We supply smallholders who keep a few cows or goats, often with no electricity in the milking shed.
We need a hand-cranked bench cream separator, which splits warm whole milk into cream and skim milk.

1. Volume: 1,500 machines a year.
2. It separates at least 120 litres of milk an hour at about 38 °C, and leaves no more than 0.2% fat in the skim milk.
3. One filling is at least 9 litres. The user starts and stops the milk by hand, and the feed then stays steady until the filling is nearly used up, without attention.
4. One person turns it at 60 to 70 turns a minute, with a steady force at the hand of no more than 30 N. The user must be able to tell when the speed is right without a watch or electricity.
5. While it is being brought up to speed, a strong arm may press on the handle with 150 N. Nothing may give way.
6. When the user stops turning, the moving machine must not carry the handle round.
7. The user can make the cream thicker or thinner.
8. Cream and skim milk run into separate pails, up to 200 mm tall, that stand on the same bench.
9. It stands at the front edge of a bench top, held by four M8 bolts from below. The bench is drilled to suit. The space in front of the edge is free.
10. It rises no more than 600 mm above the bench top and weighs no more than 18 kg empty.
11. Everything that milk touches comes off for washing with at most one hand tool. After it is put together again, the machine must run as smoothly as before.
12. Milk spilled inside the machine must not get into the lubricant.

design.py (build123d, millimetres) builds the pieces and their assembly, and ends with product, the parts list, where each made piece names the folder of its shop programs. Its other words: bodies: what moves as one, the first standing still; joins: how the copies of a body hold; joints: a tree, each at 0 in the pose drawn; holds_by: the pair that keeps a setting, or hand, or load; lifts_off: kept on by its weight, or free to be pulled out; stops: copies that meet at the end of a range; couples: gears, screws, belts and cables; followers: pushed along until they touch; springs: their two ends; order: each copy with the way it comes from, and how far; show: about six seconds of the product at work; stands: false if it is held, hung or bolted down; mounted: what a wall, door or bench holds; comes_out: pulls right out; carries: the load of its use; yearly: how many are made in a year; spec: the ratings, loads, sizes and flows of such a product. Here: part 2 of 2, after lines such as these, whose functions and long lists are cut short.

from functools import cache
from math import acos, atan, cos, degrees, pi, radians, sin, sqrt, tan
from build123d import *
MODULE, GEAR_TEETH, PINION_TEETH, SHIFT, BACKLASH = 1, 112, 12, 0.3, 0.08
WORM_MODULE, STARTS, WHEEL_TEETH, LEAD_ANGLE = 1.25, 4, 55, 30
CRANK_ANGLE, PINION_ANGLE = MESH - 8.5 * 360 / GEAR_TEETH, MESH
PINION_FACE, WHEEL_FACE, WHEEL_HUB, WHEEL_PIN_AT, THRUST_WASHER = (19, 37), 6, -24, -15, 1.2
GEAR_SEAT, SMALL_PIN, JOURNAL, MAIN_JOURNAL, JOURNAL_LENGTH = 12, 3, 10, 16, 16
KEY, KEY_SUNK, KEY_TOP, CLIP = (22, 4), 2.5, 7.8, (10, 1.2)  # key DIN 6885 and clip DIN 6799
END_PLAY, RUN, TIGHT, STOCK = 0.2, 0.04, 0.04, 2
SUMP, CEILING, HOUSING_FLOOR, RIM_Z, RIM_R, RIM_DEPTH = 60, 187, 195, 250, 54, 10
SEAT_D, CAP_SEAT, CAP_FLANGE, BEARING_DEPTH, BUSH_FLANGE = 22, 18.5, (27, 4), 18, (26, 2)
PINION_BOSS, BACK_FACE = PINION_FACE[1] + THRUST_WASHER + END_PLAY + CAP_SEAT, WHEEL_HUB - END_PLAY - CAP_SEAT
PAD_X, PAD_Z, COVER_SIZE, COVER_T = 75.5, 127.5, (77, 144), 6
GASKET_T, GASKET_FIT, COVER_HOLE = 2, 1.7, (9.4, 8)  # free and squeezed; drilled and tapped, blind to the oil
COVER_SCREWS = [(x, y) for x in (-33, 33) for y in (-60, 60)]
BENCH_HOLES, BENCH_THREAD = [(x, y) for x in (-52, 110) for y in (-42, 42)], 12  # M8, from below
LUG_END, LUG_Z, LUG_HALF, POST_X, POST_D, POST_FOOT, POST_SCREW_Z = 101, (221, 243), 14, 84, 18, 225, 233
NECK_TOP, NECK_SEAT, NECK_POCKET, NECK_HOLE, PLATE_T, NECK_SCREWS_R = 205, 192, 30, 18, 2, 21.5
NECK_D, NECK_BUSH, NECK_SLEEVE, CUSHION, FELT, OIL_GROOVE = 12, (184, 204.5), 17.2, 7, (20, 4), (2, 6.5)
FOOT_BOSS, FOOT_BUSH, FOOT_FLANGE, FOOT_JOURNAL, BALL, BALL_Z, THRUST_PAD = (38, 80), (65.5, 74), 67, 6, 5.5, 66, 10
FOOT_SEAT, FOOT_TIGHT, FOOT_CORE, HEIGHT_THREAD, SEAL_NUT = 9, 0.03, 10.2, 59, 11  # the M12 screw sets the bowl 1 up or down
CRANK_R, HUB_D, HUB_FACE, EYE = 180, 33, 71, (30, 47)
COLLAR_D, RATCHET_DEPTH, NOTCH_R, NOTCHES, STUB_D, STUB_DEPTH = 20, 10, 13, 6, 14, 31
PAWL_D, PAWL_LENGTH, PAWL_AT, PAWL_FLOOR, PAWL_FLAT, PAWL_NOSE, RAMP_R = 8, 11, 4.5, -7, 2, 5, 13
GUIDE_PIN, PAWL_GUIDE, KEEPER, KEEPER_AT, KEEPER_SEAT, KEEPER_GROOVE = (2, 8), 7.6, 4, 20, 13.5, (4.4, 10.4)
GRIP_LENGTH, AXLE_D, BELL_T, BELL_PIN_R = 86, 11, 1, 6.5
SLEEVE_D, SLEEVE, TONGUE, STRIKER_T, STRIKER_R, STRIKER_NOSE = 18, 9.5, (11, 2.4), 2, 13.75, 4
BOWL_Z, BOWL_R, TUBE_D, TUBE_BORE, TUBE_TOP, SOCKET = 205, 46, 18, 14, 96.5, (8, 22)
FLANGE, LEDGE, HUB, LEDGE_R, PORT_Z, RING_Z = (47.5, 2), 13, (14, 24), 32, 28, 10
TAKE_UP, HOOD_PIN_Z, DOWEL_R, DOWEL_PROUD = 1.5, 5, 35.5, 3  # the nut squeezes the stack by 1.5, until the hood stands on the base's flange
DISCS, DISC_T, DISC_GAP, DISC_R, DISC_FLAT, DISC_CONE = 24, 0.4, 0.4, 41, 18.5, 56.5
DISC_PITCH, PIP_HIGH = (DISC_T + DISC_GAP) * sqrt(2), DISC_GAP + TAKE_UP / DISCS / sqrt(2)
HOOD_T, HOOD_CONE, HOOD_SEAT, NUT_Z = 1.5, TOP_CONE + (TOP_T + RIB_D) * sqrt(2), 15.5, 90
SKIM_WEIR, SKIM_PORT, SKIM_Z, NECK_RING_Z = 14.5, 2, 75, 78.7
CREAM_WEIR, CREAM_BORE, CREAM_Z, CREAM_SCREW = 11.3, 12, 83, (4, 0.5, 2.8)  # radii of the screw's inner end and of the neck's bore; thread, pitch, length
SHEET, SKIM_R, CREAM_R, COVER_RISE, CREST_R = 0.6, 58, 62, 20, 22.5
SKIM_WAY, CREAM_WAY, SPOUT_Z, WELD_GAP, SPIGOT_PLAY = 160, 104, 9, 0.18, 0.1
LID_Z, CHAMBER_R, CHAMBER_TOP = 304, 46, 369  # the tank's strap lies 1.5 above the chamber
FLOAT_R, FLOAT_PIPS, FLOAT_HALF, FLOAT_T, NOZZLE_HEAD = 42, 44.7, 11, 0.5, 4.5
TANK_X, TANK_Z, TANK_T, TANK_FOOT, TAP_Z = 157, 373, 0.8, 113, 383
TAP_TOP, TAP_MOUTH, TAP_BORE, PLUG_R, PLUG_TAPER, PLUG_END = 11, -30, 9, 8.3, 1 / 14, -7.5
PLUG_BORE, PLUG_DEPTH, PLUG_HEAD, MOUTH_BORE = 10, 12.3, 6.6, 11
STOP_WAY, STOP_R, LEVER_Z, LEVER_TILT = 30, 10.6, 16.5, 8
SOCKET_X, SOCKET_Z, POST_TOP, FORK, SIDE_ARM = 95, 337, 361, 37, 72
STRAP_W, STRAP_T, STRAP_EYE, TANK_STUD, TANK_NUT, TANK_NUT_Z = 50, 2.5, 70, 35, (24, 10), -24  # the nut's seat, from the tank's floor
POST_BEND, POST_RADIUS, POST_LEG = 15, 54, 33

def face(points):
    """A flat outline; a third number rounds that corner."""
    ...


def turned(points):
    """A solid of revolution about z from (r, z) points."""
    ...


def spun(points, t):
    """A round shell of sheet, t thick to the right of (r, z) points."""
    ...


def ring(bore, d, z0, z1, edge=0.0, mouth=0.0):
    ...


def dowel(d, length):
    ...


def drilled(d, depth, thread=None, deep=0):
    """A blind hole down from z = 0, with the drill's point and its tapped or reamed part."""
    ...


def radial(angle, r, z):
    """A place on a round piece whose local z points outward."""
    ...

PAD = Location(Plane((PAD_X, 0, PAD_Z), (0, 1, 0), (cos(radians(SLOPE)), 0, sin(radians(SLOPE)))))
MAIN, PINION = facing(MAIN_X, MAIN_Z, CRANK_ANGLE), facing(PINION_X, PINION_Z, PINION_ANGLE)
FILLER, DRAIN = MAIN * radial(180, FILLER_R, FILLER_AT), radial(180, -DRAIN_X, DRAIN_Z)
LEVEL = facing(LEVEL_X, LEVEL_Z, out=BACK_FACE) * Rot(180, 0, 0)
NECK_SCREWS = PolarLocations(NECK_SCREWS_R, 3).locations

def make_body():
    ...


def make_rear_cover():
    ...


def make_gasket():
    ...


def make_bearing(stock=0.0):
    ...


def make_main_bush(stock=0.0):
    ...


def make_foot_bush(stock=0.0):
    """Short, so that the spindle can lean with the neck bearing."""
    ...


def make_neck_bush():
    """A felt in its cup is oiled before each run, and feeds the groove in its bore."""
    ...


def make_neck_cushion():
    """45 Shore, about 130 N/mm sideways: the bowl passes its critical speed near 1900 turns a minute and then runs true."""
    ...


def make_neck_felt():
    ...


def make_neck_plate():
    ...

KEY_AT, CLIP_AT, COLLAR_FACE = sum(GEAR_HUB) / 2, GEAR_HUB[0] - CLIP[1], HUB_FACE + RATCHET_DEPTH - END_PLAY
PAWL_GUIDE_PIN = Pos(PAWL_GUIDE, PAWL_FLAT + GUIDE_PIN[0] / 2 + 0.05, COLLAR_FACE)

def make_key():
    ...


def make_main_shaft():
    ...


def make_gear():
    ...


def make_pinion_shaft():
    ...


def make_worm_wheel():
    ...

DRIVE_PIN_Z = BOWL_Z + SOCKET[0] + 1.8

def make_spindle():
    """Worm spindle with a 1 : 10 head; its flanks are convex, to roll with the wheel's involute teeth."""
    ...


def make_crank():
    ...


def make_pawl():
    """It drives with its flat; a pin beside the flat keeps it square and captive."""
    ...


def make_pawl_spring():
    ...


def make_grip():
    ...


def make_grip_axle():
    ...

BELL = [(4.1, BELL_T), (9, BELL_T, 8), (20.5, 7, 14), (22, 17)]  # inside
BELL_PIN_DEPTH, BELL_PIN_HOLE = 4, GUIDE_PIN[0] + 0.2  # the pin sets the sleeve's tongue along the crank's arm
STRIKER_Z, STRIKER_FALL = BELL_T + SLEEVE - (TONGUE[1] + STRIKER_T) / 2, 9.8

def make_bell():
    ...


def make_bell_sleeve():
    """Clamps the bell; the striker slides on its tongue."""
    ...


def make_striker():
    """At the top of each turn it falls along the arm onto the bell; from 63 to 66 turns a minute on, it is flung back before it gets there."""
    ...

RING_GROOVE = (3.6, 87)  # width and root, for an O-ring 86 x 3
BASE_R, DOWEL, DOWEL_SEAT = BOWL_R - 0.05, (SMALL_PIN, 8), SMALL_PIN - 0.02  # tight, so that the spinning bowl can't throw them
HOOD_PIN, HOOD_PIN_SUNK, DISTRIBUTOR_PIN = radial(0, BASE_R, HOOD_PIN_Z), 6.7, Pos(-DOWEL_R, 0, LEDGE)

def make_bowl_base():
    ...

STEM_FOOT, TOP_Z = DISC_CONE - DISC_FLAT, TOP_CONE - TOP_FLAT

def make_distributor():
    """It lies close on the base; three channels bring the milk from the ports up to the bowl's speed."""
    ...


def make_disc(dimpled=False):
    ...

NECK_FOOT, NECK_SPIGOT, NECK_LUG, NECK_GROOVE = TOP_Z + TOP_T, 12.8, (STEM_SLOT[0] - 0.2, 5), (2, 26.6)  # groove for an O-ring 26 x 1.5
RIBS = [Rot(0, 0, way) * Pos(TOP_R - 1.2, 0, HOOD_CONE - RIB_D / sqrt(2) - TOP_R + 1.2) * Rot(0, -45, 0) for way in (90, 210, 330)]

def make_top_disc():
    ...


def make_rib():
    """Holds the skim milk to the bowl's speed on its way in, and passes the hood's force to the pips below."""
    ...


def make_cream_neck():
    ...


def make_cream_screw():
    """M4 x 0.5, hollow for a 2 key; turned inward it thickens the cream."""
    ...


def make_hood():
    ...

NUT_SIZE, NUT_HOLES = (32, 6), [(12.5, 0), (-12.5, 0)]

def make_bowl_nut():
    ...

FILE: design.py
def cover_line(r, crest, rim, start=CREST_R):
    """A spout cover's underside: crest round the bowl's neck, flat floor, wall and flat rim."""
    return [(start, crest), (CREST_R + 3, crest, 1.5), (r - 9, 0, 2.5), (r, 0, 3 * SHEET), (r, COVER_RISE - SHEET, 2 * SHEET), (rim, COVER_RISE - SHEET)]


COVERS = {"skim": (SKIM_R, 25.5, 63), "cream": (CREAM_R, 13.5, 65)}  # wall radius, crest, rim
HOOPS = {"skim": (RIM_R - SPIGOT_PLAY, 8), "cream": (SKIM_R - SHEET - SPIGOT_PLAY, 7)}  # radius, depth
CREAM_FOOT, CREAM_TOP = RIM_Z + COVER_RISE, RIM_Z + 2 * COVER_RISE

OUTLET = (23, 3 * SHEET, 15.3)  # half width, sill and top: the spout's whole mouth, down to the floor's bend


def make_cover(kind):
    r, (half, sill, top) = COVERS[kind][0], OUTLET
    side = sqrt(r ** 2 - half ** 2)
    with BuildPart() as cover:
        add(spun(cover_line(*COVERS[kind]), -SHEET))
        with BuildSketch(Plane.XZ):
            add(face([(side, sill, 2), (r + 1, sill), (r + 1, top), (side, top, 2)]))
        extrude(amount=r, both=True, mode=Mode.SUBTRACT)
    return cover.part


def make_hoop(kind):
    """A spigot under the cover's floor; it holds the cover square, and milk drips from it below the joint."""
    r, deep = HOOPS[kind]
    return ring(2 * (r - SHEET), 2 * r, -deep, 0)


# Spout, from the cover's wall: x, height of the seam, half width, half height
SPOUT = [(-14, 0, 28, 8), (5, -0.5, 22, 7.6), (25, -1.3, 16, 6.8), (45, -2.2, 11.5, 6), (58, -4.5, 9.5, 6), (72, -10.5, 8, 6), (92, -20, 6.5, 5.6)]
SPOUT_ROOT = (SKIM_R + CREAM_R) / 2  # one spout suits both walls


def spout_form(side, inset=0.0, past=0.0):
    """The upper (1) or lower (-1) half of the spout as a solid, which may run past the seam."""
    with BuildPart() as form:
        for x, z, wide, high in SPOUT:
            w, h, r = wide - inset, z + side * (high - inset), 4.5 - inset
            add(Plane.YZ.offset(x) * face([(-w, z - side * past), (w, z - side * past), (w, h, r), (-w, h, r)]))
        loft()
    return form.part


def make_spout(side):
    """One of two pressed halves."""
    with BuildPart() as half:
        add(spout_form(side, past=-WELD_GAP / 2))
        add(spout_form(side, SHEET, 2), mode=Mode.SUBTRACT)
        with Locations((-SPOUT_ROOT, 0)):
            Cylinder(SPOUT_ROOT, 40, mode=Mode.SUBTRACT)
        split(bisect_by=Plane((86, 0, -17), z_dir=(2, 0, -1)), keep=Keep.BOTTOM)
    return half.part


LID_SKIRT = CREAM_R - 2 * SHEET - SPIGOT_PLAY  # it goes into the cream cover, and catches the cream's jet below the joint
LID = [(LID_SKIRT, CREAM_TOP - 7), (LID_SKIRT, CREAM_TOP + SHEET, 3 * SHEET), (CREAM_R + 6.5, CREAM_TOP + SHEET, 2 * SHEET), (CHAMBER_R, LID_Z, 3), (6, LID_Z)]  # inside
CHAMBER_FLOOR = LID_Z + 2 * SHEET
CHAMBER = [(6, CHAMBER_FLOOR), (CHAMBER_R - SHEET, CHAMBER_FLOOR, 1.5), (CHAMBER_R - SHEET, CHAMBER_TOP - 2, 2), (CHAMBER_R + 2, CHAMBER_TOP)]  # inside
FLOAT_Z = CHAMBER_FLOOR + NOZZLE_HEAD + FLOAT_HALF
FLOAT_LIFT = TAP_Z + TAP_MOUTH - FLOAT_Z - FLOAT_HALF


def make_lid():
    return spun(LID, SHEET)


def make_chamber():
    return spun(CHAMBER, SHEET)


def float_form(inset, top):
    """Half of the float as a solid; three pips guide it, and the milk runs down between them."""
    def cup(r, deep, corner):
        return turned([(0, inset - deep), (r - inset, inset - deep, corner - inset), (r - inset, top), (0, top)])
    with BuildPart() as form:
        add(cup(FLOAT_R, FLOAT_HALF, 5))
        with PolarLocations(FLOAT_PIPS - 6, 3):
            add(cup(6, 5.8, 5))
    return form.part


def make_float_shell():
    return float_form(0, -WELD_GAP / 2) - float_form(FLOAT_T, 1)


DRAIN_HOLE = radial(0, 9, NOZZLE_HEAD / 2)


def nozzle_blank():
    return turned([(4, -17), (4.8, -17), (4.8, -3), (5.95, -2), (5.95, 0), (9, 0), (9, NOZZLE_HEAD), (4, NOZZLE_HEAD)])


def make_nozzle():
    """Its bore passes about 145 L/h under the float's head; the cross hole drains the chamber."""
    with BuildPart() as nozzle:
        add(nozzle_blank())
        with Locations(DRAIN_HOLE):
            Hole(1.25)
    return nozzle.part


TANK = [(0, TANK_T), (TANK_FOOT - TANK_T, TANK_T, 2.4), (TANK_FOOT - TANK_T, 26, 6), (160, 52, 56), (164, 130, 6), (161, 135, 4), (164, 141, 5), (164.5, 148, 3),
        (175, 149, 3), (175.5, 144.5)]  # inside; the rim's roll stays open


def make_tank():
    with BuildPart() as tank:
        add(spun(TANK, TANK_T))
        with Locations(radial(180, TANK_FOOT, TAP_Z - TANK_Z)):
            Cylinder(6, 6, mode=Mode.SUBTRACT)
    return tank.part


def make_tank_strap():
    """Spreads the stud's pull under the tank's floor, and keeps the float chamber and the covers below it from rising."""
    with BuildPart() as strap:
        with BuildSketch(Plane.XY.offset(-STRAP_T)):
            Circle(STRAP_EYE / 2)
            RectangleRounded(TANK_X + CHAMBER_R + 6, STRAP_W, 8, align=(Align.MAX, Align.CENTER))
            with Locations((-TANK_X, 0)):
                Circle(11.5, mode=Mode.SUBTRACT)  # for the tap
        extrude(amount=STRAP_T)
    return strap.part


STUB_END, SPIGOT, NOTCH_DEPTH = TANK_X - TANK_FOOT, (11.9, 2.5), 3.5


def plug_r(z):
    return PLUG_R - (TAP_TOP - z) * PLUG_TAPER


def tap_casting(stock=0.0):
    with BuildPart() as tap:
        add(turned([(0, TAP_MOUTH - 0.3), (MOUTH_BORE / 2, TAP_MOUTH), (8, TAP_MOUTH + 0.2), (8.6, -11.5), (10, -10.5, 1), (STOP_R, TAP_TOP + stock), (0, TAP_TOP + 1.2 * stock)]))
        with Locations(radial(0, 0, 0)):
            add(turned([(0, 0), (7, 0), (7, STUB_END - 7, 6), (8.5, STUB_END - 3), (8.5, STUB_END + 2.5 * stock), (0, STUB_END + 2.7 * stock)]))
    return tap.part


def tap_bore():
    low = PLUG_END - 2
    return turned([(0, TAP_MOUTH - 1), (MOUTH_BORE / 2, TAP_MOUTH - 1), (MOUTH_BORE / 2, low), (plug_r(low), low), (PLUG_R, TAP_TOP), (0, TAP_TOP)])


def stop_notch():
    """The quarter turn of the plug's pin, at the back of the tap."""
    w = SMALL_PIN / 2
    return Rot(0, 0, STOP_WAY) * face([(-w, -w), (14, -w), (14, 14), (-w, 14)])


def make_tap_body():
    with BuildPart() as tap:
        add(tap_casting())
        with Locations(radial(0, 0, 0)):
            add(ring(0, SPIGOT[0], STUB_END, STUB_END + SPIGOT[1]))
            add(ring(0, TAP_BORE, 0, STUB_END + 3), mode=Mode.SUBTRACT)
        add(tap_bore(), mode=Mode.SUBTRACT)
        extrude(Pos(0, 0, TAP_TOP) * stop_notch(), NOTCH_DEPTH, dir=(0, 0, -1), mode=Mode.SUBTRACT)
    return tap.part


STOP_PIN = radial(STOP_WAY, STOP_R, TAP_TOP - 1.4)
LEVER = Pos(0, 0, LEVER_Z) * Rot(0, LEVER_TILT - 90, 0) * Pos(0, 0, PLUG_HEAD * cos(radians(LEVER_TILT)))  # it seats on the head's cone
LEVER_HOLE = (9.5, 8)  # drilled and tapped


def plug_blank():
    low, top = ((PLUG_HEAD - (z - LEVER_Z) * tan(radians(LEVER_TILT)), z) for z in (TAP_TOP + 1, TAP_TOP + 12))
    with BuildPart() as plug:
        add(turned([(0, PLUG_END), (plug_r(PLUG_END), PLUG_END), (PLUG_R, TAP_TOP), low, (*top, 1.5), (0, top[1])]))
        with Locations(Pos(0, 0, PLUG_END) * Rot(180, 0, 0)):
            add(drilled(PLUG_BORE, PLUG_DEPTH), mode=Mode.SUBTRACT)
    return plug.part


def make_plug():
    with BuildPart() as plug:
        add(plug_blank())
        with Locations(radial(0, 0, 0)):
            add(ring(0, TAP_BORE, 0, 10), mode=Mode.SUBTRACT)
        with Locations(STOP_PIN):
            add(drilled(SMALL_PIN, 9), mode=Mode.SUBTRACT)
        with Locations(LEVER):
            add(drilled(5, LEVER_HOLE[0], 6, LEVER_HOLE[1]), mode=Mode.SUBTRACT)
    return plug.part


LEVER_WIDEST = 39


def lever_stud():
    return Pos(0, 0, 21.5) * screw(6, 28, 0, 0)


def make_lever():
    with BuildPart() as lever:
        add(turned([(0, 0), (4.7, 0), (6.1, LEVER_WIDEST), (6, LEVER_WIDEST + 2, 1.8), (0, LEVER_WIDEST + 2)]))
        add(lever_stud(), mode=Mode.SUBTRACT)
    return lever.part


POST_SLANT = (SOCKET_X - POST_X - 2 * POST_RADIUS * (1 - cos(radians(POST_BEND)))) / sin(radians(POST_BEND))
POST_NECK = POST_TOP - POST_FOOT - POST_LEG - 2 * POST_RADIUS * sin(radians(POST_BEND)) - POST_SLANT * cos(radians(POST_BEND))


def make_post():
    with BuildPart() as post:
        with BuildLine(Plane.XZ):
            leg = Line((0, 0), (0, POST_LEG))
            bend = JernArc(leg @ 1, leg % 1, POST_RADIUS, -POST_BEND)
            slant = Line(bend @ 1, bend @ 1 + bend % 1 * POST_SLANT)
            back = JernArc(slant @ 1, slant % 1, POST_RADIUS, POST_BEND)
            Line(back @ 1, back @ 1 + back % 1 * POST_NECK)
        with BuildSketch():
            Circle(POST_D / 2)
        sweep()
        chamfer(post.faces().filter_by(Plane.XY).edges(), 1)
    return post.part


CARRIER_PARTING, SOCKET_AT = -9, SOCKET_X - TANK_X
CARRIER_SCREW = Pos(SOCKET_AT, 0) * radial(90, 17, SOCKET_Z + 12 - TANK_Z)


def carrier_rib(start, deep, tip=TANK_FOOT + 6):
    """Tapers toward the arm's tip."""
    z = CARRIER_PARTING
    with BuildPart() as rib:
        for x, low in ((start, z - deep), (tip, z - 6)):
            add(Plane.YZ.offset(x) * face([(-7, z + 1), (-7, z), (-4.3, z, 2), (-3.6, low, 2), (3.6, low, 2), (4.3, z, 2), (7, z), (7, z + 1)]))
        loft()
        split(bisect_by=Plane((tip - 1, 0, z), z_dir=(1, 0, -1)), keep=Keep.BOTTOM)
    return rib.part


def carrier_arm(end):
    with BuildPart() as arm:
        with BuildSketch(Plane.XY.offset(CARRIER_PARTING)):
            add(face([(0, -14), (end, -11, 3), (end, 11, 3), (0, 14)]))
        extrude(amount=6, taper=3)
        with BuildSketch(Plane.XY.offset(-4)), Locations((TANK_FOOT - 12, 0)):
            RectangleRounded(14, 16, 3)
        extrude(amount=4, taper=5)
    return arm.part

@cache
def carrier_casting():
    """Five ribbed arms with pads, three of them with lugs; the origin lies under the tank's middle."""
    end = TANK_FOOT + 9
    with BuildPart() as lug:
        with BuildSketch(Plane.YZ):
            add(face([(-10.3, -4), (10.3, -4), (9.6, 15, 9), (-9.6, 15, 9)]))
        extrude(amount=end)
        with BuildSketch(Plane.XZ):
            add(face([(TANK_FOOT + 1.3, -4), (end - 0.5, -4), (end - 1.5, 16), (TANK_FOOT + 2.3, 16)]))
        extrude(amount=12, both=True, mode=Mode.INTERSECT)
    with BuildPart() as carrier:
        for way in (0, 180 - FORK, 180 + FORK):
            add(Rot(0, 0, way) * (carrier_arm(end) + lug.part))
        for way in (SIDE_ARM, -SIDE_ARM):
            add(Rot(0, 0, way) * (carrier_arm(TANK_FOOT - 3) + carrier_rib(0, 10, TANK_FOOT - 6)))
        with BuildSketch(Plane.XY.offset(CARRIER_PARTING)):
            add(face([(SOCKET_AT - 4, -15), (-50, -32), (12, -12), (12, 12), (-50, 32), (SOCKET_AT - 4, 15)]))
        extrude(amount=6, taper=3)
        add(carrier_rib(SOCKET_AT, 16))
        with Locations(Rot(0, 0, 180 - FORK), Rot(0, 0, 180 + FORK)):
            add(carrier_rib(0, 10))
        with Locations((SOCKET_AT, 0)):
            add(turned([(0, SOCKET_Z - TANK_Z), (15.5, SOCKET_Z - TANK_Z, 2), (17, CARRIER_PARTING), (16.6, -3), (0, -3)]))
        add(turned([(0, TANK_NUT_Z), (9.5, TANK_NUT_Z), (10, CARRIER_PARTING), (10, -5), (0, -5)]))  # seat of the tank's nut
    return carrier.part


def make_carrier():
    with BuildPart() as carrier:
        add(carrier_casting())
        with Locations((SOCKET_AT, 0)):
            add(ring(0, POST_D + 0.2, SOCKET_Z - TANK_Z, POST_TOP - TANK_Z), mode=Mode.SUBTRACT)
        with Locations(CARRIER_SCREW):
            Cylinder(3, 22, mode=Mode.SUBTRACT)
        Hole(3.5)  # for the tank's stud
    return carrier.part


def screw(d, length, head, high, drive=None):
    """A bought screw: hexagon head, or round with a "cross" or "socket" drive."""
    with BuildPart() as part:
        add(turned([(0, -length), (d / 2 - 0.6, -length), (d / 2, 0.6 - length), (d / 2, 0), (0, 0)]))
        if head and drive:
            add(turned([(0, 0), (head / 2, 0), (head / 2, high, 0.75 * high), (0, high)]))
        elif head:
            add(nut(0, head, high))
        if drive:
            with BuildSketch(Plane.XY.offset(high)):
                if drive == "cross":
                    with PolarLocations(0, 2, angular_range=180):
                        Rectangle(0.8 * d, 0.2 * d)
                else:
                    RegularPolygon(0.28 * d, 6, major_radius=False)
            extrude(amount=-0.4 * d, mode=Mode.SUBTRACT)
    return part.part


def nut(d, flats, high):
    with BuildPart() as part:
        with BuildSketch():
            RegularPolygon(flats / 2, 6, major_radius=False)
        extrude(amount=high)
        if d:
            Hole(d / 2)
    return part.part


def locking_nut(d, flats, hexagon, high):
    return nut(d, flats, hexagon) + ring(d, flats - 1, hexagon, high)


def e_clip(groove, t):
    with BuildPart() as clip:
        with BuildSketch():
            Circle(groove)
            Circle(groove / 2, mode=Mode.SUBTRACT)
            Rectangle(groove, 0.86 * groove, align=(Align.MAX, Align.CENTER), mode=Mode.SUBTRACT)
        extrude(amount=t)
    return clip.part


def spring_pin(d, length):
    return ring(0.4 * d, d + TIGHT, 0, length, d / 10)


CRANK = MAIN * Pos(0, 0, HUB_FACE)
AXLE, BELL_SEAT = CRANK * Pos(CRANK_R, 0, EYE[1]), CRANK * Pos(CRANK_R, 0, EYE[0]) * Rot(180, 0, 0)
PAWL = CRANK * radial(0, 0, PAWL_AT)
SPINDLE = Rot(0, 0, PINION_ANGLE * WHEEL_TEETH / STARTS)
BOWL, TAP = SPINDLE * Pos(0, 0, BOWL_Z), Pos(0, 0, TAP_Z)
CREAM_OUTLET = BOWL * radial(0, CREAM_WEIR, CREAM_Z)
SKIM, CREAM = Pos(0, 0, RIM_Z) * Rot(0, 0, SKIM_WAY), Pos(0, 0, CREAM_FOOT) * Rot(0, 0, CREAM_WAY)
SPOUTS = [SKIM * Pos(SKIM_R, 0, SPOUT_Z), CREAM * Pos(CREAM_R + 0.2, 0, SPOUT_Z)]
STACK = [BOWL * Pos(0, 0, STEM_FOOT + k * DISC_PITCH) for k in range(DISCS)]
BENCH = Pos(0, 0, BELL[-1][0] + BELL_T - AXLE.position.Z)  # the bell hangs lower than the foot
BEHIND, UNDER_SUMP = (Pos(0, 0, z) * Rot(180, 0, 0) for z in (WHEEL_HUB - END_PLAY, FOOT_BOSS[0]))
PAD_SEAT, STRIKER = BALL_Z - BALL / 2 - THRUST_PAD, BELL_SEAT * Pos(0, 0, STRIKER_Z)

if __name__ == "__main__":
    bearing, plain, dimpled, shell = make_bearing(), make_disc(), make_disc(True), make_float_shell()
    spout_top, spout_bottom, pin, seal = make_spout(1), make_spout(-1), spring_pin(SMALL_PIN, 20), ring(6.4, 12, 0, 1.6)
    cover_screw, neck_screw = screw(5, 14, 9.5, 3.7, "cross"), screw(4, 10, 8, 3.1, "cross")

    oil_screw, guide_pin, locating_pin, rib = screw(6, 10, 10, 4), dowel(*GUIDE_PIN), dowel(*DOWEL), make_rib()
    assembly = Compound(children=[
        Location() * make_body(),  # Body-1
        PAD * make_gasket(),  # Gasket-1
        PAD * Pos(0, 0, GASKET_FIT) * make_rear_cover(),  # Rear cover-1
        *[PAD * Pos(x, y, GASKET_FIT + COVER_T) * cover_screw for x, y in COVER_SCREWS],  # Cover screw
        *[place * seal for place in (FILLER, DRAIN, LEVEL)],  # Sealing washer
        FILLER * Pos(0, 0, 1.6) * screw(6, 8, 10.5, 3.3, "socket"),  # Filler screw-1
        DRAIN * Pos(0, 0, 1.6) * oil_screw,  # Drain screw-1
        LEVEL * Pos(0, 0, 1.6) * oil_screw,  # Level screw-1
        MAIN * make_main_bush(),  # Main bush-1
        *[place * bearing for place in (MAIN * BEHIND, PINION * BEHIND, PINION * Pos(0, 0, PINION_BOSS - CAP_SEAT))],  # Bearing
        MAIN * make_main_shaft(),  # Main shaft-1
        MAIN * make_gear(),  # Large gear-1
        MAIN * make_key(),  # Gear key-1
        MAIN * Pos(0, 0, CLIP_AT) * Rot(0, 0, -CRANK_ANGLE) * e_clip(*CLIP),  # Gear clip-1
        PINION * make_pinion_shaft(),  # Pinion shaft-1
        PINION * Pos(0, 0, PINION_FACE[1]) * ring(JOURNAL, 16, 0, THRUST_WASHER),  # Thrust washer-1
        PINION * make_worm_wheel(),  # Worm wheel-1
        *[place * pin for place in (PINION * radial(0, -10, WHEEL_PIN_AT), SPINDLE * radial(0, -10, DRIVE_PIN_Z))],  # Cross pin
        SPINDLE * make_spindle(),  # Spindle-1
        Location() * make_foot_bush(),  # Foot bush-1
        Pos(0, 0, BALL_Z) * Sphere(BALL / 2),  # Thrust ball-1
        Pos(0, 0, PAD_SEAT) * ring(0, THRUST_PAD, 0, THRUST_PAD, 0.4),  # Thrust pad-1
        Pos(0, 0, PAD_SEAT - 30) * Rot(180, 0, 0) * screw(12, 30, 0, 0, "socket"),  # Height screw-1
        UNDER_SUMP * nut(12, 19, SEAL_NUT),  # Lock nut-1
        Location() * make_neck_bush(),  # Neck bush-1
        Pos(0, 0, NECK_SEAT) * make_neck_cushion(),  # Neck cushion-1
        Pos(0, 0, NECK_BUSH[1] - FELT[1]) * make_neck_felt(),  # Neck felt-1
        Pos(0, 0, NECK_TOP) * make_neck_plate(),  # Neck plate-1
        *[Pos(0, 0, NECK_TOP + PLATE_T) * place * neck_screw for place in NECK_SCREWS],  # Neck screw
        CRANK * make_crank(),  # Crank-1
        PAWL * Pos(0, 0, NOTCH_R - PAWL_LENGTH) * make_pawl(),  # Ratchet pin-1
        PAWL * Pos(0, 0, PAWL_FLOOR) * make_pawl_spring(),  # Ratchet spring-1
        *[place * guide_pin for place in (MAIN * PAWL_GUIDE_PIN * Rot(180, 0, 0), BELL_SEAT * Pos(BELL_PIN_R, 0, -BELL_PIN_DEPTH))],  # Guide pin
        CRANK * radial(-90, KEEPER_SEAT, KEEPER_AT) * screw(KEEPER, 8, 7.6, 2.2, "socket"),  # Keeper screw-1
        AXLE * make_grip_axle(),  # Grip axle-1
        AXLE * Pos(0, 0, 0.5) * make_grip(),  # Grip-1
        BELL_SEAT * make_bell(),  # Bell-1
        BELL_SEAT * Pos(0, 0, BELL_T) * make_bell_sleeve(),  # Bell sleeve-1
        STRIKER * make_striker(),  # Striker-1
        BELL_SEAT * Pos(0, 0, BELL_T + SLEEVE) * ring(8.4, 16, 0, 1.6),  # Bell washer-1
        BELL_SEAT * Pos(0, 0, BELL_T + SLEEVE + 1.6) * locking_nut(8, 13, 6.8, 9.2),  # Bell nut-1
        BOWL * make_bowl_base(),  # Bowl base-1
        BOWL * Pos(0, 0, RING_Z) * Torus((RING_GROOVE[1] / 2 + BOWL_R) / 2, 1.5),  # Bowl ring-1
        *[BOWL * place * locating_pin for place in (HOOD_PIN * Pos(0, 0, -HOOD_PIN_SUNK), DISTRIBUTOR_PIN * Pos(0, 0, DOWEL_PROUD - DOWEL[1]))],  # Locating pin
        BOWL * make_distributor(),  # Distributor-1
        *[place * plain for place in STACK[0::2]],  # Plain disc
        *[place * dimpled for place in STACK[1::2]],  # Dimpled disc
        BOWL * make_top_disc(),  # Top disc-1
        *[BOWL * place * rib for place in RIBS],  # Rib
        BOWL * make_cream_neck(),  # Cream neck-1
        BOWL * Pos(0, 0, NECK_RING_Z) * Torus((NECK_GROOVE[1] / 2 + SKIM_WEIR) / 2, 0.75),  # Neck ring-1
        CREAM_OUTLET * make_cream_screw(),  # Cream screw-1
        BOWL * make_hood(),  # Hood-1
        BOWL * Pos(0, 0, NUT_Z) * make_bowl_nut(),  # Bowl nut-1
        SKIM * make_cover("skim"),  # Skim cover-1
        CREAM * make_cover("cream"),  # Cream cover-1
        SKIM * make_hoop("skim"),  # Skim hoop-1
        CREAM * make_hoop("cream"),  # Cream hoop-1
        *[place * spout_top for place in SPOUTS],  # Spout top
        *[place * spout_bottom for place in SPOUTS],  # Spout bottom
        Location() * make_lid(),  # Chamber lid-1
        Location() * make_chamber(),  # Float chamber-1
        Pos(0, 0, CHAMBER_FLOOR) * make_nozzle(),  # Nozzle-1
        *[Pos(0, 0, FLOAT_Z) * Rot(a, 0, 0) * shell for a in (0, 180)],  # Float shell
        Pos(POST_X, 0, POST_FOOT) * make_post(),  # Post-1
        radial(0, POST_X + POST_D / 2 + 16, POST_SCREW_Z) * screw(6, 16, 10, 4),  # Post screw-1
        Pos(TANK_X, 0, TANK_Z) * make_carrier(),  # Carrier-1
        Pos(TANK_X, 0, TANK_Z) * CARRIER_SCREW * screw(6, 8, 0, 0, "socket"),  # Carrier screw-1
        Pos(TANK_X, 0, TANK_Z) * make_tank(),  # Tank-1
        Pos(TANK_X, 0, TANK_Z) * make_tank_strap(),  # Tank strap-1
        Pos(TANK_X, 0, TANK_Z - STRAP_T) * screw(6, TANK_STUD, 0, 0),  # Tank stud-1
        Pos(TANK_X, 0, TANK_Z + TANK_NUT_Z) * Rot(180, 0, 0) * ring(6, TANK_NUT[0], 0, TANK_NUT[1], 1),  # Tank nut-1
        TAP * make_tap_body(),  # Tap body-1
        TAP * make_plug(),  # Tap plug-1
        TAP * STOP_PIN * Pos(0, 0, -8) * spring_pin(SMALL_PIN, 8),  # Stop pin-1
        TAP * LEVER * lever_stud(),  # Lever stud-1
        TAP * LEVER * make_lever(),  # Tap lever-1
    ])
    assembly.location = BENCH


def made(material, finish, *names, **more):
    return {name: {"folder": name.lower().replace(" ", "_"), "material": material, "finish": finish, **more} for name in names}


def copies(name, count):
    return [f"{name}-{k + 1}" for k in range(count)]


def put(way, travel, *names):
    return {"put": list(names), "from": list(way), "travel": travel}


def aim(place, way=(0, 0, 1)):
    return list((place * Pos(way)).position - place.position)


def at(place, point=(0, 0, 0)):
    return list((BENCH * place * Pos(point)).position)


UP, DOWN, FRONT, BACK = (0, 0, 1), (0, 0, -1), (0, -1, 0), (0, 1, 0)
DISC_NAMES = [f"{'Dimpled' if k % 2 else 'Plain'} disc-{k // 2 + 1}" for k in range(DISCS)]
BOWL_PARTS = ["Bowl base-1", "Bowl ring-1", *copies("Locating pin", 2), "Distributor-1", *DISC_NAMES, "Top disc-1", *copies("Rib", 3), "Cream neck-1", "Neck ring-1",
              "Hood-1", "Bowl nut-1"]


def thread(male, d, pitch, start, end):
    return {"male": male, "d": d, "pitch": pitch, "from": start, "to": end}


product = {
    "name": "Hand-cranked cream separator, 140 L/h",
    "yearly": 1500,
    "pieces": {
        **made("cast iron", "black paint", "Body",
               threads=[thread(False, 12, 1.75, (0, 0, FOOT_BOSS[0]), (0, 0, HEIGHT_THREAD)), *[thread(False, 8, 1.25, (*p, 0), (*p, BENCH_THREAD)) for p in BENCH_HOLES]]),
        **made("cast iron", "black paint", "Rear cover", "Carrier"),
        **made("ductile iron", "cast iron", "Large gear"),
        **made("ductile iron", "black paint", "Crank"),
        **made("mild steel S235", "black paint", "Post"),
        **made("mild steel S235", "zinc steel", "Neck plate", "Striker"),
        **made("steel DC01", "blackened steel", "Bell"),
        **made("free-cutting steel 11SMnPb30", "chrome", "Grip axle"),
        **made("free-cutting steel 11SMnPb30", "zinc steel", "Bell sleeve"),
        **made("alloy steel 42CrMo4", "steel", "Main shaft", "Pinion shaft", "Spindle", "Ratchet pin"),
        **made("spring steel", "steel", "Ratchet spring"),
        **made("phosphor bronze", "bronze", "Worm wheel", "Main bush", "Foot bush", "Neck bush"),
        **made("phosphor bronze", "black paint", "Bearing"),
        **made("rubber NBR", "black rubber", "Gasket", "Neck cushion"),
        **made("felt", "grey felt", "Neck felt"),
        **made("beech", "mahogany", "Grip"),  # stained
        **made("aluminium A356", "aluminium", "Distributor"),
        **made("stainless steel 304", "stainless steel", "Plain disc", "Dimpled disc", "Top disc", "Rib", "Hood", "Nozzle", "Skim hoop", "Cream hoop", "Tank strap"),
        **made("stainless steel 304", "stainless steel", "Bowl base", threads=[thread(True, TUBE_D, 1.5, (0, 0, TUBE_TOP), (0, 0, NUT_Z - 2))]),
        **made("stainless steel 304", "stainless steel", "Cream neck", threads=[thread(False, *CREAM_SCREW[:2], (SKIM_WEIR, 0, CREAM_Z), (CREAM_BORE, 0, CREAM_Z))]),
        **made("brass CW617N", "nickel", "Bowl nut", threads=[thread(False, TUBE_D, 1.5, (0, 0, NUT_SIZE[1]), (0, 0, 0))]),
        **made("brass CW617N", "nickel", "Cream screw", threads=[thread(True, *CREAM_SCREW[:2], (0, 0, CREAM_SCREW[2]), (0, 0, 0))]),
        **made("stainless steel 304", "polished stainless steel", "Skim cover", "Cream cover", "Spout top", "Spout bottom", "Chamber lid", "Float chamber", "Float shell", "Tank"),
        **made("brass CC754S", "brass", "Tap body"),
        **made("brass CW617N", "brass", "Tap plug"),
        **made("bakelite", "black plastic", "Tap lever"),
        "Cover screw": {"bought": "ISO7045 M5x14", "finish": "blackened steel"},
        "Neck screw": {"bought": "ISO7045 M4x10", "material": "stainless steel 304", "finish": "stainless steel"},
        "Keeper screw": {"bought": "ISO7380 M4x8", "finish": "blackened steel"},
        "Filler screw": {"bought": "ISO7380 M6x8", "finish": "zinc steel"},
        "Drain screw": {"bought": "ISO4017 M6x10"},
        "Level screw": {"bought": "ISO4017 M6x10"},
        "Post screw": {"bought": "ISO4017 M6x16"},
        "Carrier screw": {"bought": "ISO4026 M6x8"},
        "Height screw": {"bought": "ISO4026 M12x30"},
        # Its ring seals thread and face against the oil; a key holds the screw through a box spanner
        "Lock nut": {"bought": "sealing nut M12 with polyamide ring", "material": "steel C45", "finish": "zinc steel", "threads": [thread(False, 12, 1.75, (0, 0, 0), (0, 0, SEAL_NUT))]},
        "Bell nut": {"bought": "ISO7040 M8"},
        "Sealing washer": {"bought": "NYLON M6"},
        "Bell washer": {"bought": "ISO7089 M8"},
        "Gear key": {"bought": "parallel key DIN 6885 A 4x4x22", "material": "steel C45", "finish": "steel"},
        "Gear clip": {"bought": "DIN6799 10"},
        "Thrust washer": {"bought": "hardened support washer DIN 988 10x16x1.2", "material": "spring steel", "finish": "steel"},
        "Thrust pad": {"bought": "hardened bearing roller DIN 5402 10x10", "material": "bearing steel 100Cr6", "finish": "steel"},
        "Guide pin": {"bought": "ISO2338 2x8"},
        "Locating pin": {"bought": "ISO2338 3x8", "material": "stainless steel 304", "finish": "stainless steel"},
        "Cross pin": {"bought": "coiled spring pin ISO 8750 3x20", "material": "stainless spring steel 301", "finish": "stainless steel"},
        "Stop pin": {"bought": "coiled spring pin ISO 8750 3x8", "material": "stainless spring steel 301", "finish": "stainless steel"},
        "Lever stud": {"bought": "ROD M6x28", "finish": "stainless steel"},

        "Tank stud": {"bought": "ROD M6x35", "finish": "stainless steel"},
        "Tank nut": {"bought": "knurled nut M6, 24 x 10", "material": "brass CW617N", "finish": "nickel", "threads": [thread(False, 6, 1, (0, 0, 0), (0, 0, TANK_NUT[1]))]},
        "Thrust ball": {"bought": "BALL 5.5", "material": "stainless steel 420", "finish": "stainless steel"},  # wash water settles in the sump
        "Bowl ring": {"bought": "ORING 86x3", "material": "rubber NBR"},
        "Neck ring": {"bought": "ORING 26x1.5", "material": "rubber NBR"},
    },
    "bodies": {
        "frame": ["Body-1"],
        "main": ["Main shaft-1", "Large gear-1", "Gear key-1", "Gear clip-1", "Ratchet spring-1", "Guide pin-1"],
        "crank": ["Crank-1", "Keeper screw-1", "Grip axle-1", "Bell-1", "Bell sleeve-1", "Guide pin-2", "Bell washer-1", "Bell nut-1"],
        "striker": ["Striker-1"],
        "grip": ["Grip-1"],
        "pawl": ["Ratchet pin-1"],
        "pinion": ["Pinion shaft-1", "Thrust washer-1", "Worm wheel-1", "Cross pin-1"],
        "bowl": ["Spindle-1", "Cross pin-2", *BOWL_PARTS],
        "cream screw": ["Cream screw-1"],
        "float": copies("Float shell", 2),
        "plug": ["Tap plug-1", "Stop pin-1", "Lever stud-1", "Tap lever-1"],
    },
    "joins": [
        *[[bush, "Body-1", "press"] for bush in ("Main bush-1", "Foot bush-1", *copies("Bearing", 3))],
        ["Gear key-1", "Main shaft-1", "press"], ["Guide pin-1", "Main shaft-1", "press"], ["Guide pin-2", "Crank-1", "press"],
        *[[pin, "Bowl base-1", "press"] for pin in copies("Locating pin", 2)],
        ["Cross pin-1", "Pinion shaft-1", "press"], ["Cross pin-1", "Worm wheel-1", "press"],
        ["Cross pin-2", "Spindle-1", "press"], ["Stop pin-1", "Tap plug-1", "press"], ["Tap lever-1", "Lever stud-1", "overmould"],
        ["Lever stud-1", "Tap plug-1", "glue"],  # thread locker
        ["Bowl base-1", "Spindle-1", "rests"],  # on the taper, with the cross pin in its notch
        ["Skim cover-1", "Body-1", "rests"], ["Cream cover-1", "Skim cover-1", "rests"],
        ["Chamber lid-1", "Cream cover-1", "rests"], ["Tank-1", "Carrier-1", "rests"],
        # TIG seams
        *[[f"Spout top-{k}", f"Spout bottom-{k}", "weld"] for k in (1, 2)],
        *[[f"Spout {half}-{k}", cover, "weld"] for half in ("top", "bottom") for k, cover in ((1, "Skim cover-1"), (2, "Cream cover-1"))],
        ["Float shell-1", "Float shell-2", "weld"], ["Cream neck-1", "Top disc-1", "weld"], *[[rib, "Top disc-1", "weld"] for rib in copies("Rib", 3)],
        ["Skim hoop-1", "Skim cover-1", "weld"], ["Cream hoop-1", "Cream cover-1", "weld"],
        ["Tank strap-1", "Tank-1", "weld"], ["Tank stud-1", "Tank strap-1", "weld"],
        # Silver solder
        ["Float chamber-1", "Chamber lid-1", "solder"], ["Nozzle-1", "Float chamber-1", "solder"],
        ["Tap body-1", "Tank-1", "solder"],
    ],
    "joints": [
        {"name": "crank", "type": "hinge", "on": "frame", "moves": "main", "at": at(CRANK), "axis": BACK, "holds_by": "hand"},
        {"name": "freewheel", "type": "hinge", "on": "main", "moves": "crank", "at": at(CRANK), "axis": FRONT, "holds_by": "hand"},
        {"name": "pawl", "type": "slide", "on": "main", "moves": "pawl", "at": at(PAWL), "axis": aim(PAWL), "range": [COLLAR_D / 2 - NOTCH_R, 0]},
        {"name": "grip", "type": "hinge", "on": "crank", "moves": "grip", "at": at(AXLE), "axis": FRONT},
        {"name": "striker", "type": "slide", "on": "crank", "moves": "striker", "at": at(STRIKER), "axis": aim(STRIKER, (-1, 0, 0)), "range": [0, STRIKER_FALL], "holds_by": "load"},
        {"name": "pinion", "type": "hinge", "on": "frame", "moves": "pinion", "at": at(PINION), "axis": FRONT},
        {"name": "bowl", "type": "hinge", "on": "frame", "moves": "bowl", "at": at(BOWL), "axis": UP},
        {"name": "cream", "type": "screw", "on": "bowl", "moves": "cream screw", "at": at(CREAM_OUTLET), "axis": aim(CREAM_OUTLET), "pitch": CREAM_SCREW[1],
         "range": [-360, 3600], "comes_out": True},  # it sets the cream from -360 to 144, and comes out through the hood's window
        {"name": "float", "type": "slide", "on": "frame", "moves": "float", "at": at(Pos(0, 0, FLOAT_Z)), "axis": UP, "range": [0, FLOAT_LIFT], "holds_by": "load"},
        {"name": "tap", "type": "hinge", "on": "frame", "moves": "plug", "at": at(TAP), "axis": UP, "range": [0, 90], "lifts_off": True},
    ],
    "stops": [
        *[{"joint": "tap", "at": angle, "between": ["Stop pin-1", "Tap body-1"]} for angle in (0, 90)],
        {"joint": "striker", "at": 0, "between": ["Striker-1", "Bell sleeve-1"]},
        {"joint": "striker", "at": STRIKER_FALL, "between": ["Striker-1", "Bell-1"]},
        {"joint": "float", "at": 0, "between": ["Float shell-1", "Nozzle-1"]},
        {"joint": "float", "at": FLOAT_LIFT, "between": ["Float shell-2", "Tap body-1"]},
    ],
    "couples": [
        {"follows": "pinion", "drive": "crank", "ratio": GEAR_TEETH / PINION_TEETH, "between": ["Pinion shaft-1", "Large gear-1"]},
        {"follows": "bowl", "drive": "pinion", "ratio": WHEEL_TEETH / STARTS, "between": ["Spindle-1", "Worm wheel-1"]},
    ],
    "followers": [{"joint": "pawl", "between": ["Ratchet pin-1", "Crank-1"], "toward": 1}],
    "springs": [
        {"copy": "Ratchet spring-1", "from": ["main", at(PAWL, (0, 0, PAWL_FLOOR))], "to": ["pawl", at(PAWL, (0, 0, NOTCH_R - PAWL_LENGTH))]},
    ],
    "order": [
        {"put": ["Body-1"]},
        put(FRONT, 40, "Main bush-1"), put(BACK, 30, "Bearing-1", "Bearing-2"), put(DOWN, 90, "Foot bush-1"),
        {"put": ["Large gear-1"], "path": [[0, 9.5, 0], [55, 0, 0], [0, 3, 0], [145, 0, 0]]},

        {"group": "main", "steps": [
            {"put": ["Main shaft-1"]}, put(aim(PAWL), 10, "Gear key-1"), put(aim(PAWL), 20, "Ratchet spring-1"), put(aim(PAWL), 15, "Ratchet pin-1"), put(FRONT, 35, "Guide pin-1")]},
        put(FRONT, 120, "@main"), put((1, 0, 0), 110, "Gear clip-1"),
        put(DOWN, 75, "Thrust ball-1"), put(DOWN, 70, "Thrust pad-1"), put(DOWN, 60, "Height screw-1"), put(DOWN, 45, "Lock nut-1"),
        put(UP, 190, "Spindle-1"), put(UP, 65, "Neck cushion-1"), put(UP, 75, "Neck bush-1"), put(UP, 55, "Neck felt-1"), put(UP, 50, "Neck plate-1"), put(UP, 55, *copies("Neck screw", 3)),
        {"put": ["Cross pin-2"], "path": [aim(SPINDLE, (20, 0, 0)), [0, 0, 45]]},
        put((1, 0, 0), 100, "Worm wheel-1"), put(FRONT, 115, "Pinion shaft-1"), put(aim(PINION, (1, 0, 0)), 65, "Cross pin-1"),
        put(FRONT, 30, "Thrust washer-1"), put(FRONT, 30, "Bearing-3"),
        put(aim(PAD), 20, "Gasket-1"), put(aim(PAD), 20, "Rear cover-1"), put(aim(PAD), 20, *copies("Cover screw", 4)),
        put(aim(FILLER), 10, "Sealing washer-1"), put(aim(FILLER), 15, "Filler screw-1"), put(aim(DRAIN), 10, "Sealing washer-2"), put(aim(DRAIN), 15, "Drain screw-1"),
        put(BACK, 10, "Sealing washer-3"), put(BACK, 15, "Level screw-1"),
        {"group": "crank", "steps": [
            {"put": ["Grip axle-1"]}, put(BACK, 130, "Grip-1"), put(BACK, 45, "Crank-1"), put(BACK, 10, "Guide pin-2"), put(BACK, 25, "Bell-1"),
            put(BACK, 25, "Bell sleeve-1"), put(BACK, 20, "Striker-1"), put(BACK, 20, "Bell washer-1"), put(BACK, 15, "Bell nut-1")]},
        put(FRONT, 40, "@crank"), put(aim(CRANK, (0, -1, 0)), 15, "Keeper screw-1"),
        {"group": "top disc", "steps": [
            {"put": ["Top disc-1"]}, put(UP, 35, *copies("Rib", 3)), put(UP, 15, "Cream neck-1"), put(UP, 15, "Neck ring-1"), put(aim(CREAM_OUTLET), 10, "Cream screw-1")]},
        {"group": "bowl", "steps": [
            {"put": ["Bowl base-1"]}, put(aim(BOWL * HOOD_PIN), 12, "Locating pin-1"), put(UP, 12, "Locating pin-2"), put(UP, 90, "Bowl ring-1"), put(UP, 90, "Distributor-1"),
            *[put(UP, 85, disc) for disc in DISC_NAMES], put(UP, 60, "@top disc"), put(UP, 100, "Hood-1"), put(UP, 10, "Bowl nut-1")]},
        put(UP, 50, "@bowl"),
        {"group": "skim", "steps": [{"put": ["Skim cover-1"]}, put(DOWN, 10, "Skim hoop-1"), *[put(aim(SKIM, (1, 0, 0)), 10, f"Spout {half}-1") for half in ("bottom", "top")]]},
        {"group": "cream", "steps": [{"put": ["Cream cover-1"]}, put(DOWN, 10, "Cream hoop-1"), *[put(aim(CREAM, (1, 0, 0)), 10, f"Spout {half}-2") for half in ("bottom", "top")]]},
        {"group": "chamber", "steps": [{"put": ["Chamber lid-1"]}, put(UP, 10, "Float chamber-1"), put(UP, 80, "Nozzle-1")]},
        {"group": "float", "steps": [{"put": ["Float shell-1"]}, put(UP, 10, "Float shell-2")]},
        put(UP, 70, "@skim"), put(UP, 50, "@cream"), put(UP, 25, "@chamber"), put(UP, 60, "@float"),
        put(UP, 25, "Post-1"), put((1, 0, 0), 20, "Post screw-1"), put(UP, 30, "Carrier-1"), put(BACK, 12, "Carrier screw-1"),
        {"group": "tank", "steps": [{"put": ["Tank-1"]}, put((-1, 0, 0), 10, "Tap body-1"), put(DOWN, 30, "Tank strap-1"), put(DOWN, 10, "Tank stud-1")]},
        {"group": "lever", "steps": [{"put": ["Lever stud-1"]}, put(aim(LEVER), 25, "Tap lever-1")]},  # it is moulded on
        {"group": "plug", "steps": [{"put": ["Tap plug-1"]}, put(aim(STOP_PIN), 10, "Stop pin-1"), put(aim(LEVER), 12, "@lever")]},
        put(UP, 45, "@tank"), put(DOWN, 20, "Tank nut-1"), {"put": ["@plug"], "path": [[0, 0, TAP_TOP - PLUG_END + 0.5], [-40, 0, 0]]},
    ],
    "show": [
        {"move": {"tap": 90}, "seconds": 0.6},
        {"move": {"crank": 195}, "seconds": 1, "steady": True},
        {"move": {"crank": 230, "striker": STRIKER_FALL}, "seconds": 0.18, "steady": True},
        {"move": {"crank": 325}, "seconds": 0.45, "steady": True},
        {"move": {"crank": 360, "striker": 0}, "seconds": 0.17, "steady": True},
        {"move": {"crank": 720, "tap": 0}, "seconds": 1, "steady": True},
        {"move": {"crank": 1800, "float": FLOAT_LIFT - 3}, "seconds": 3, "steady": True},
    ],
    "carries": [{"on": ["Tank-1"], "newtons": 105}],
    "spec": {
        "size": [None, None, 540], "grams": 15800, "mates": [["Body-1", "M8"]],
        "work": [{"drive": "crank", "by": "arm", "out": "bowl", "travel": 360 * 128, "newtons": 20}],
        "loads": [{"joint": "crank", "newton_metres": 27}],  # an arm's 150 N against the bowl's inertia
        # Below the tap the milk runs open to the air
        "flows": [{"of": "milk", "bar": 0.015, "in": at(TAP, (STUB_END, 0, 0)), "out": at(TAP, (0, 0, TAP_MOUTH + 1)), "open": {"tap": 0}, "shut": {"tap": 90}, "bore": 8}],
    },
    "stands": False,  # four M8 bolts hold it at a bench's edge, where the crank swings clear
    "mounted": ["Body-1"],
}
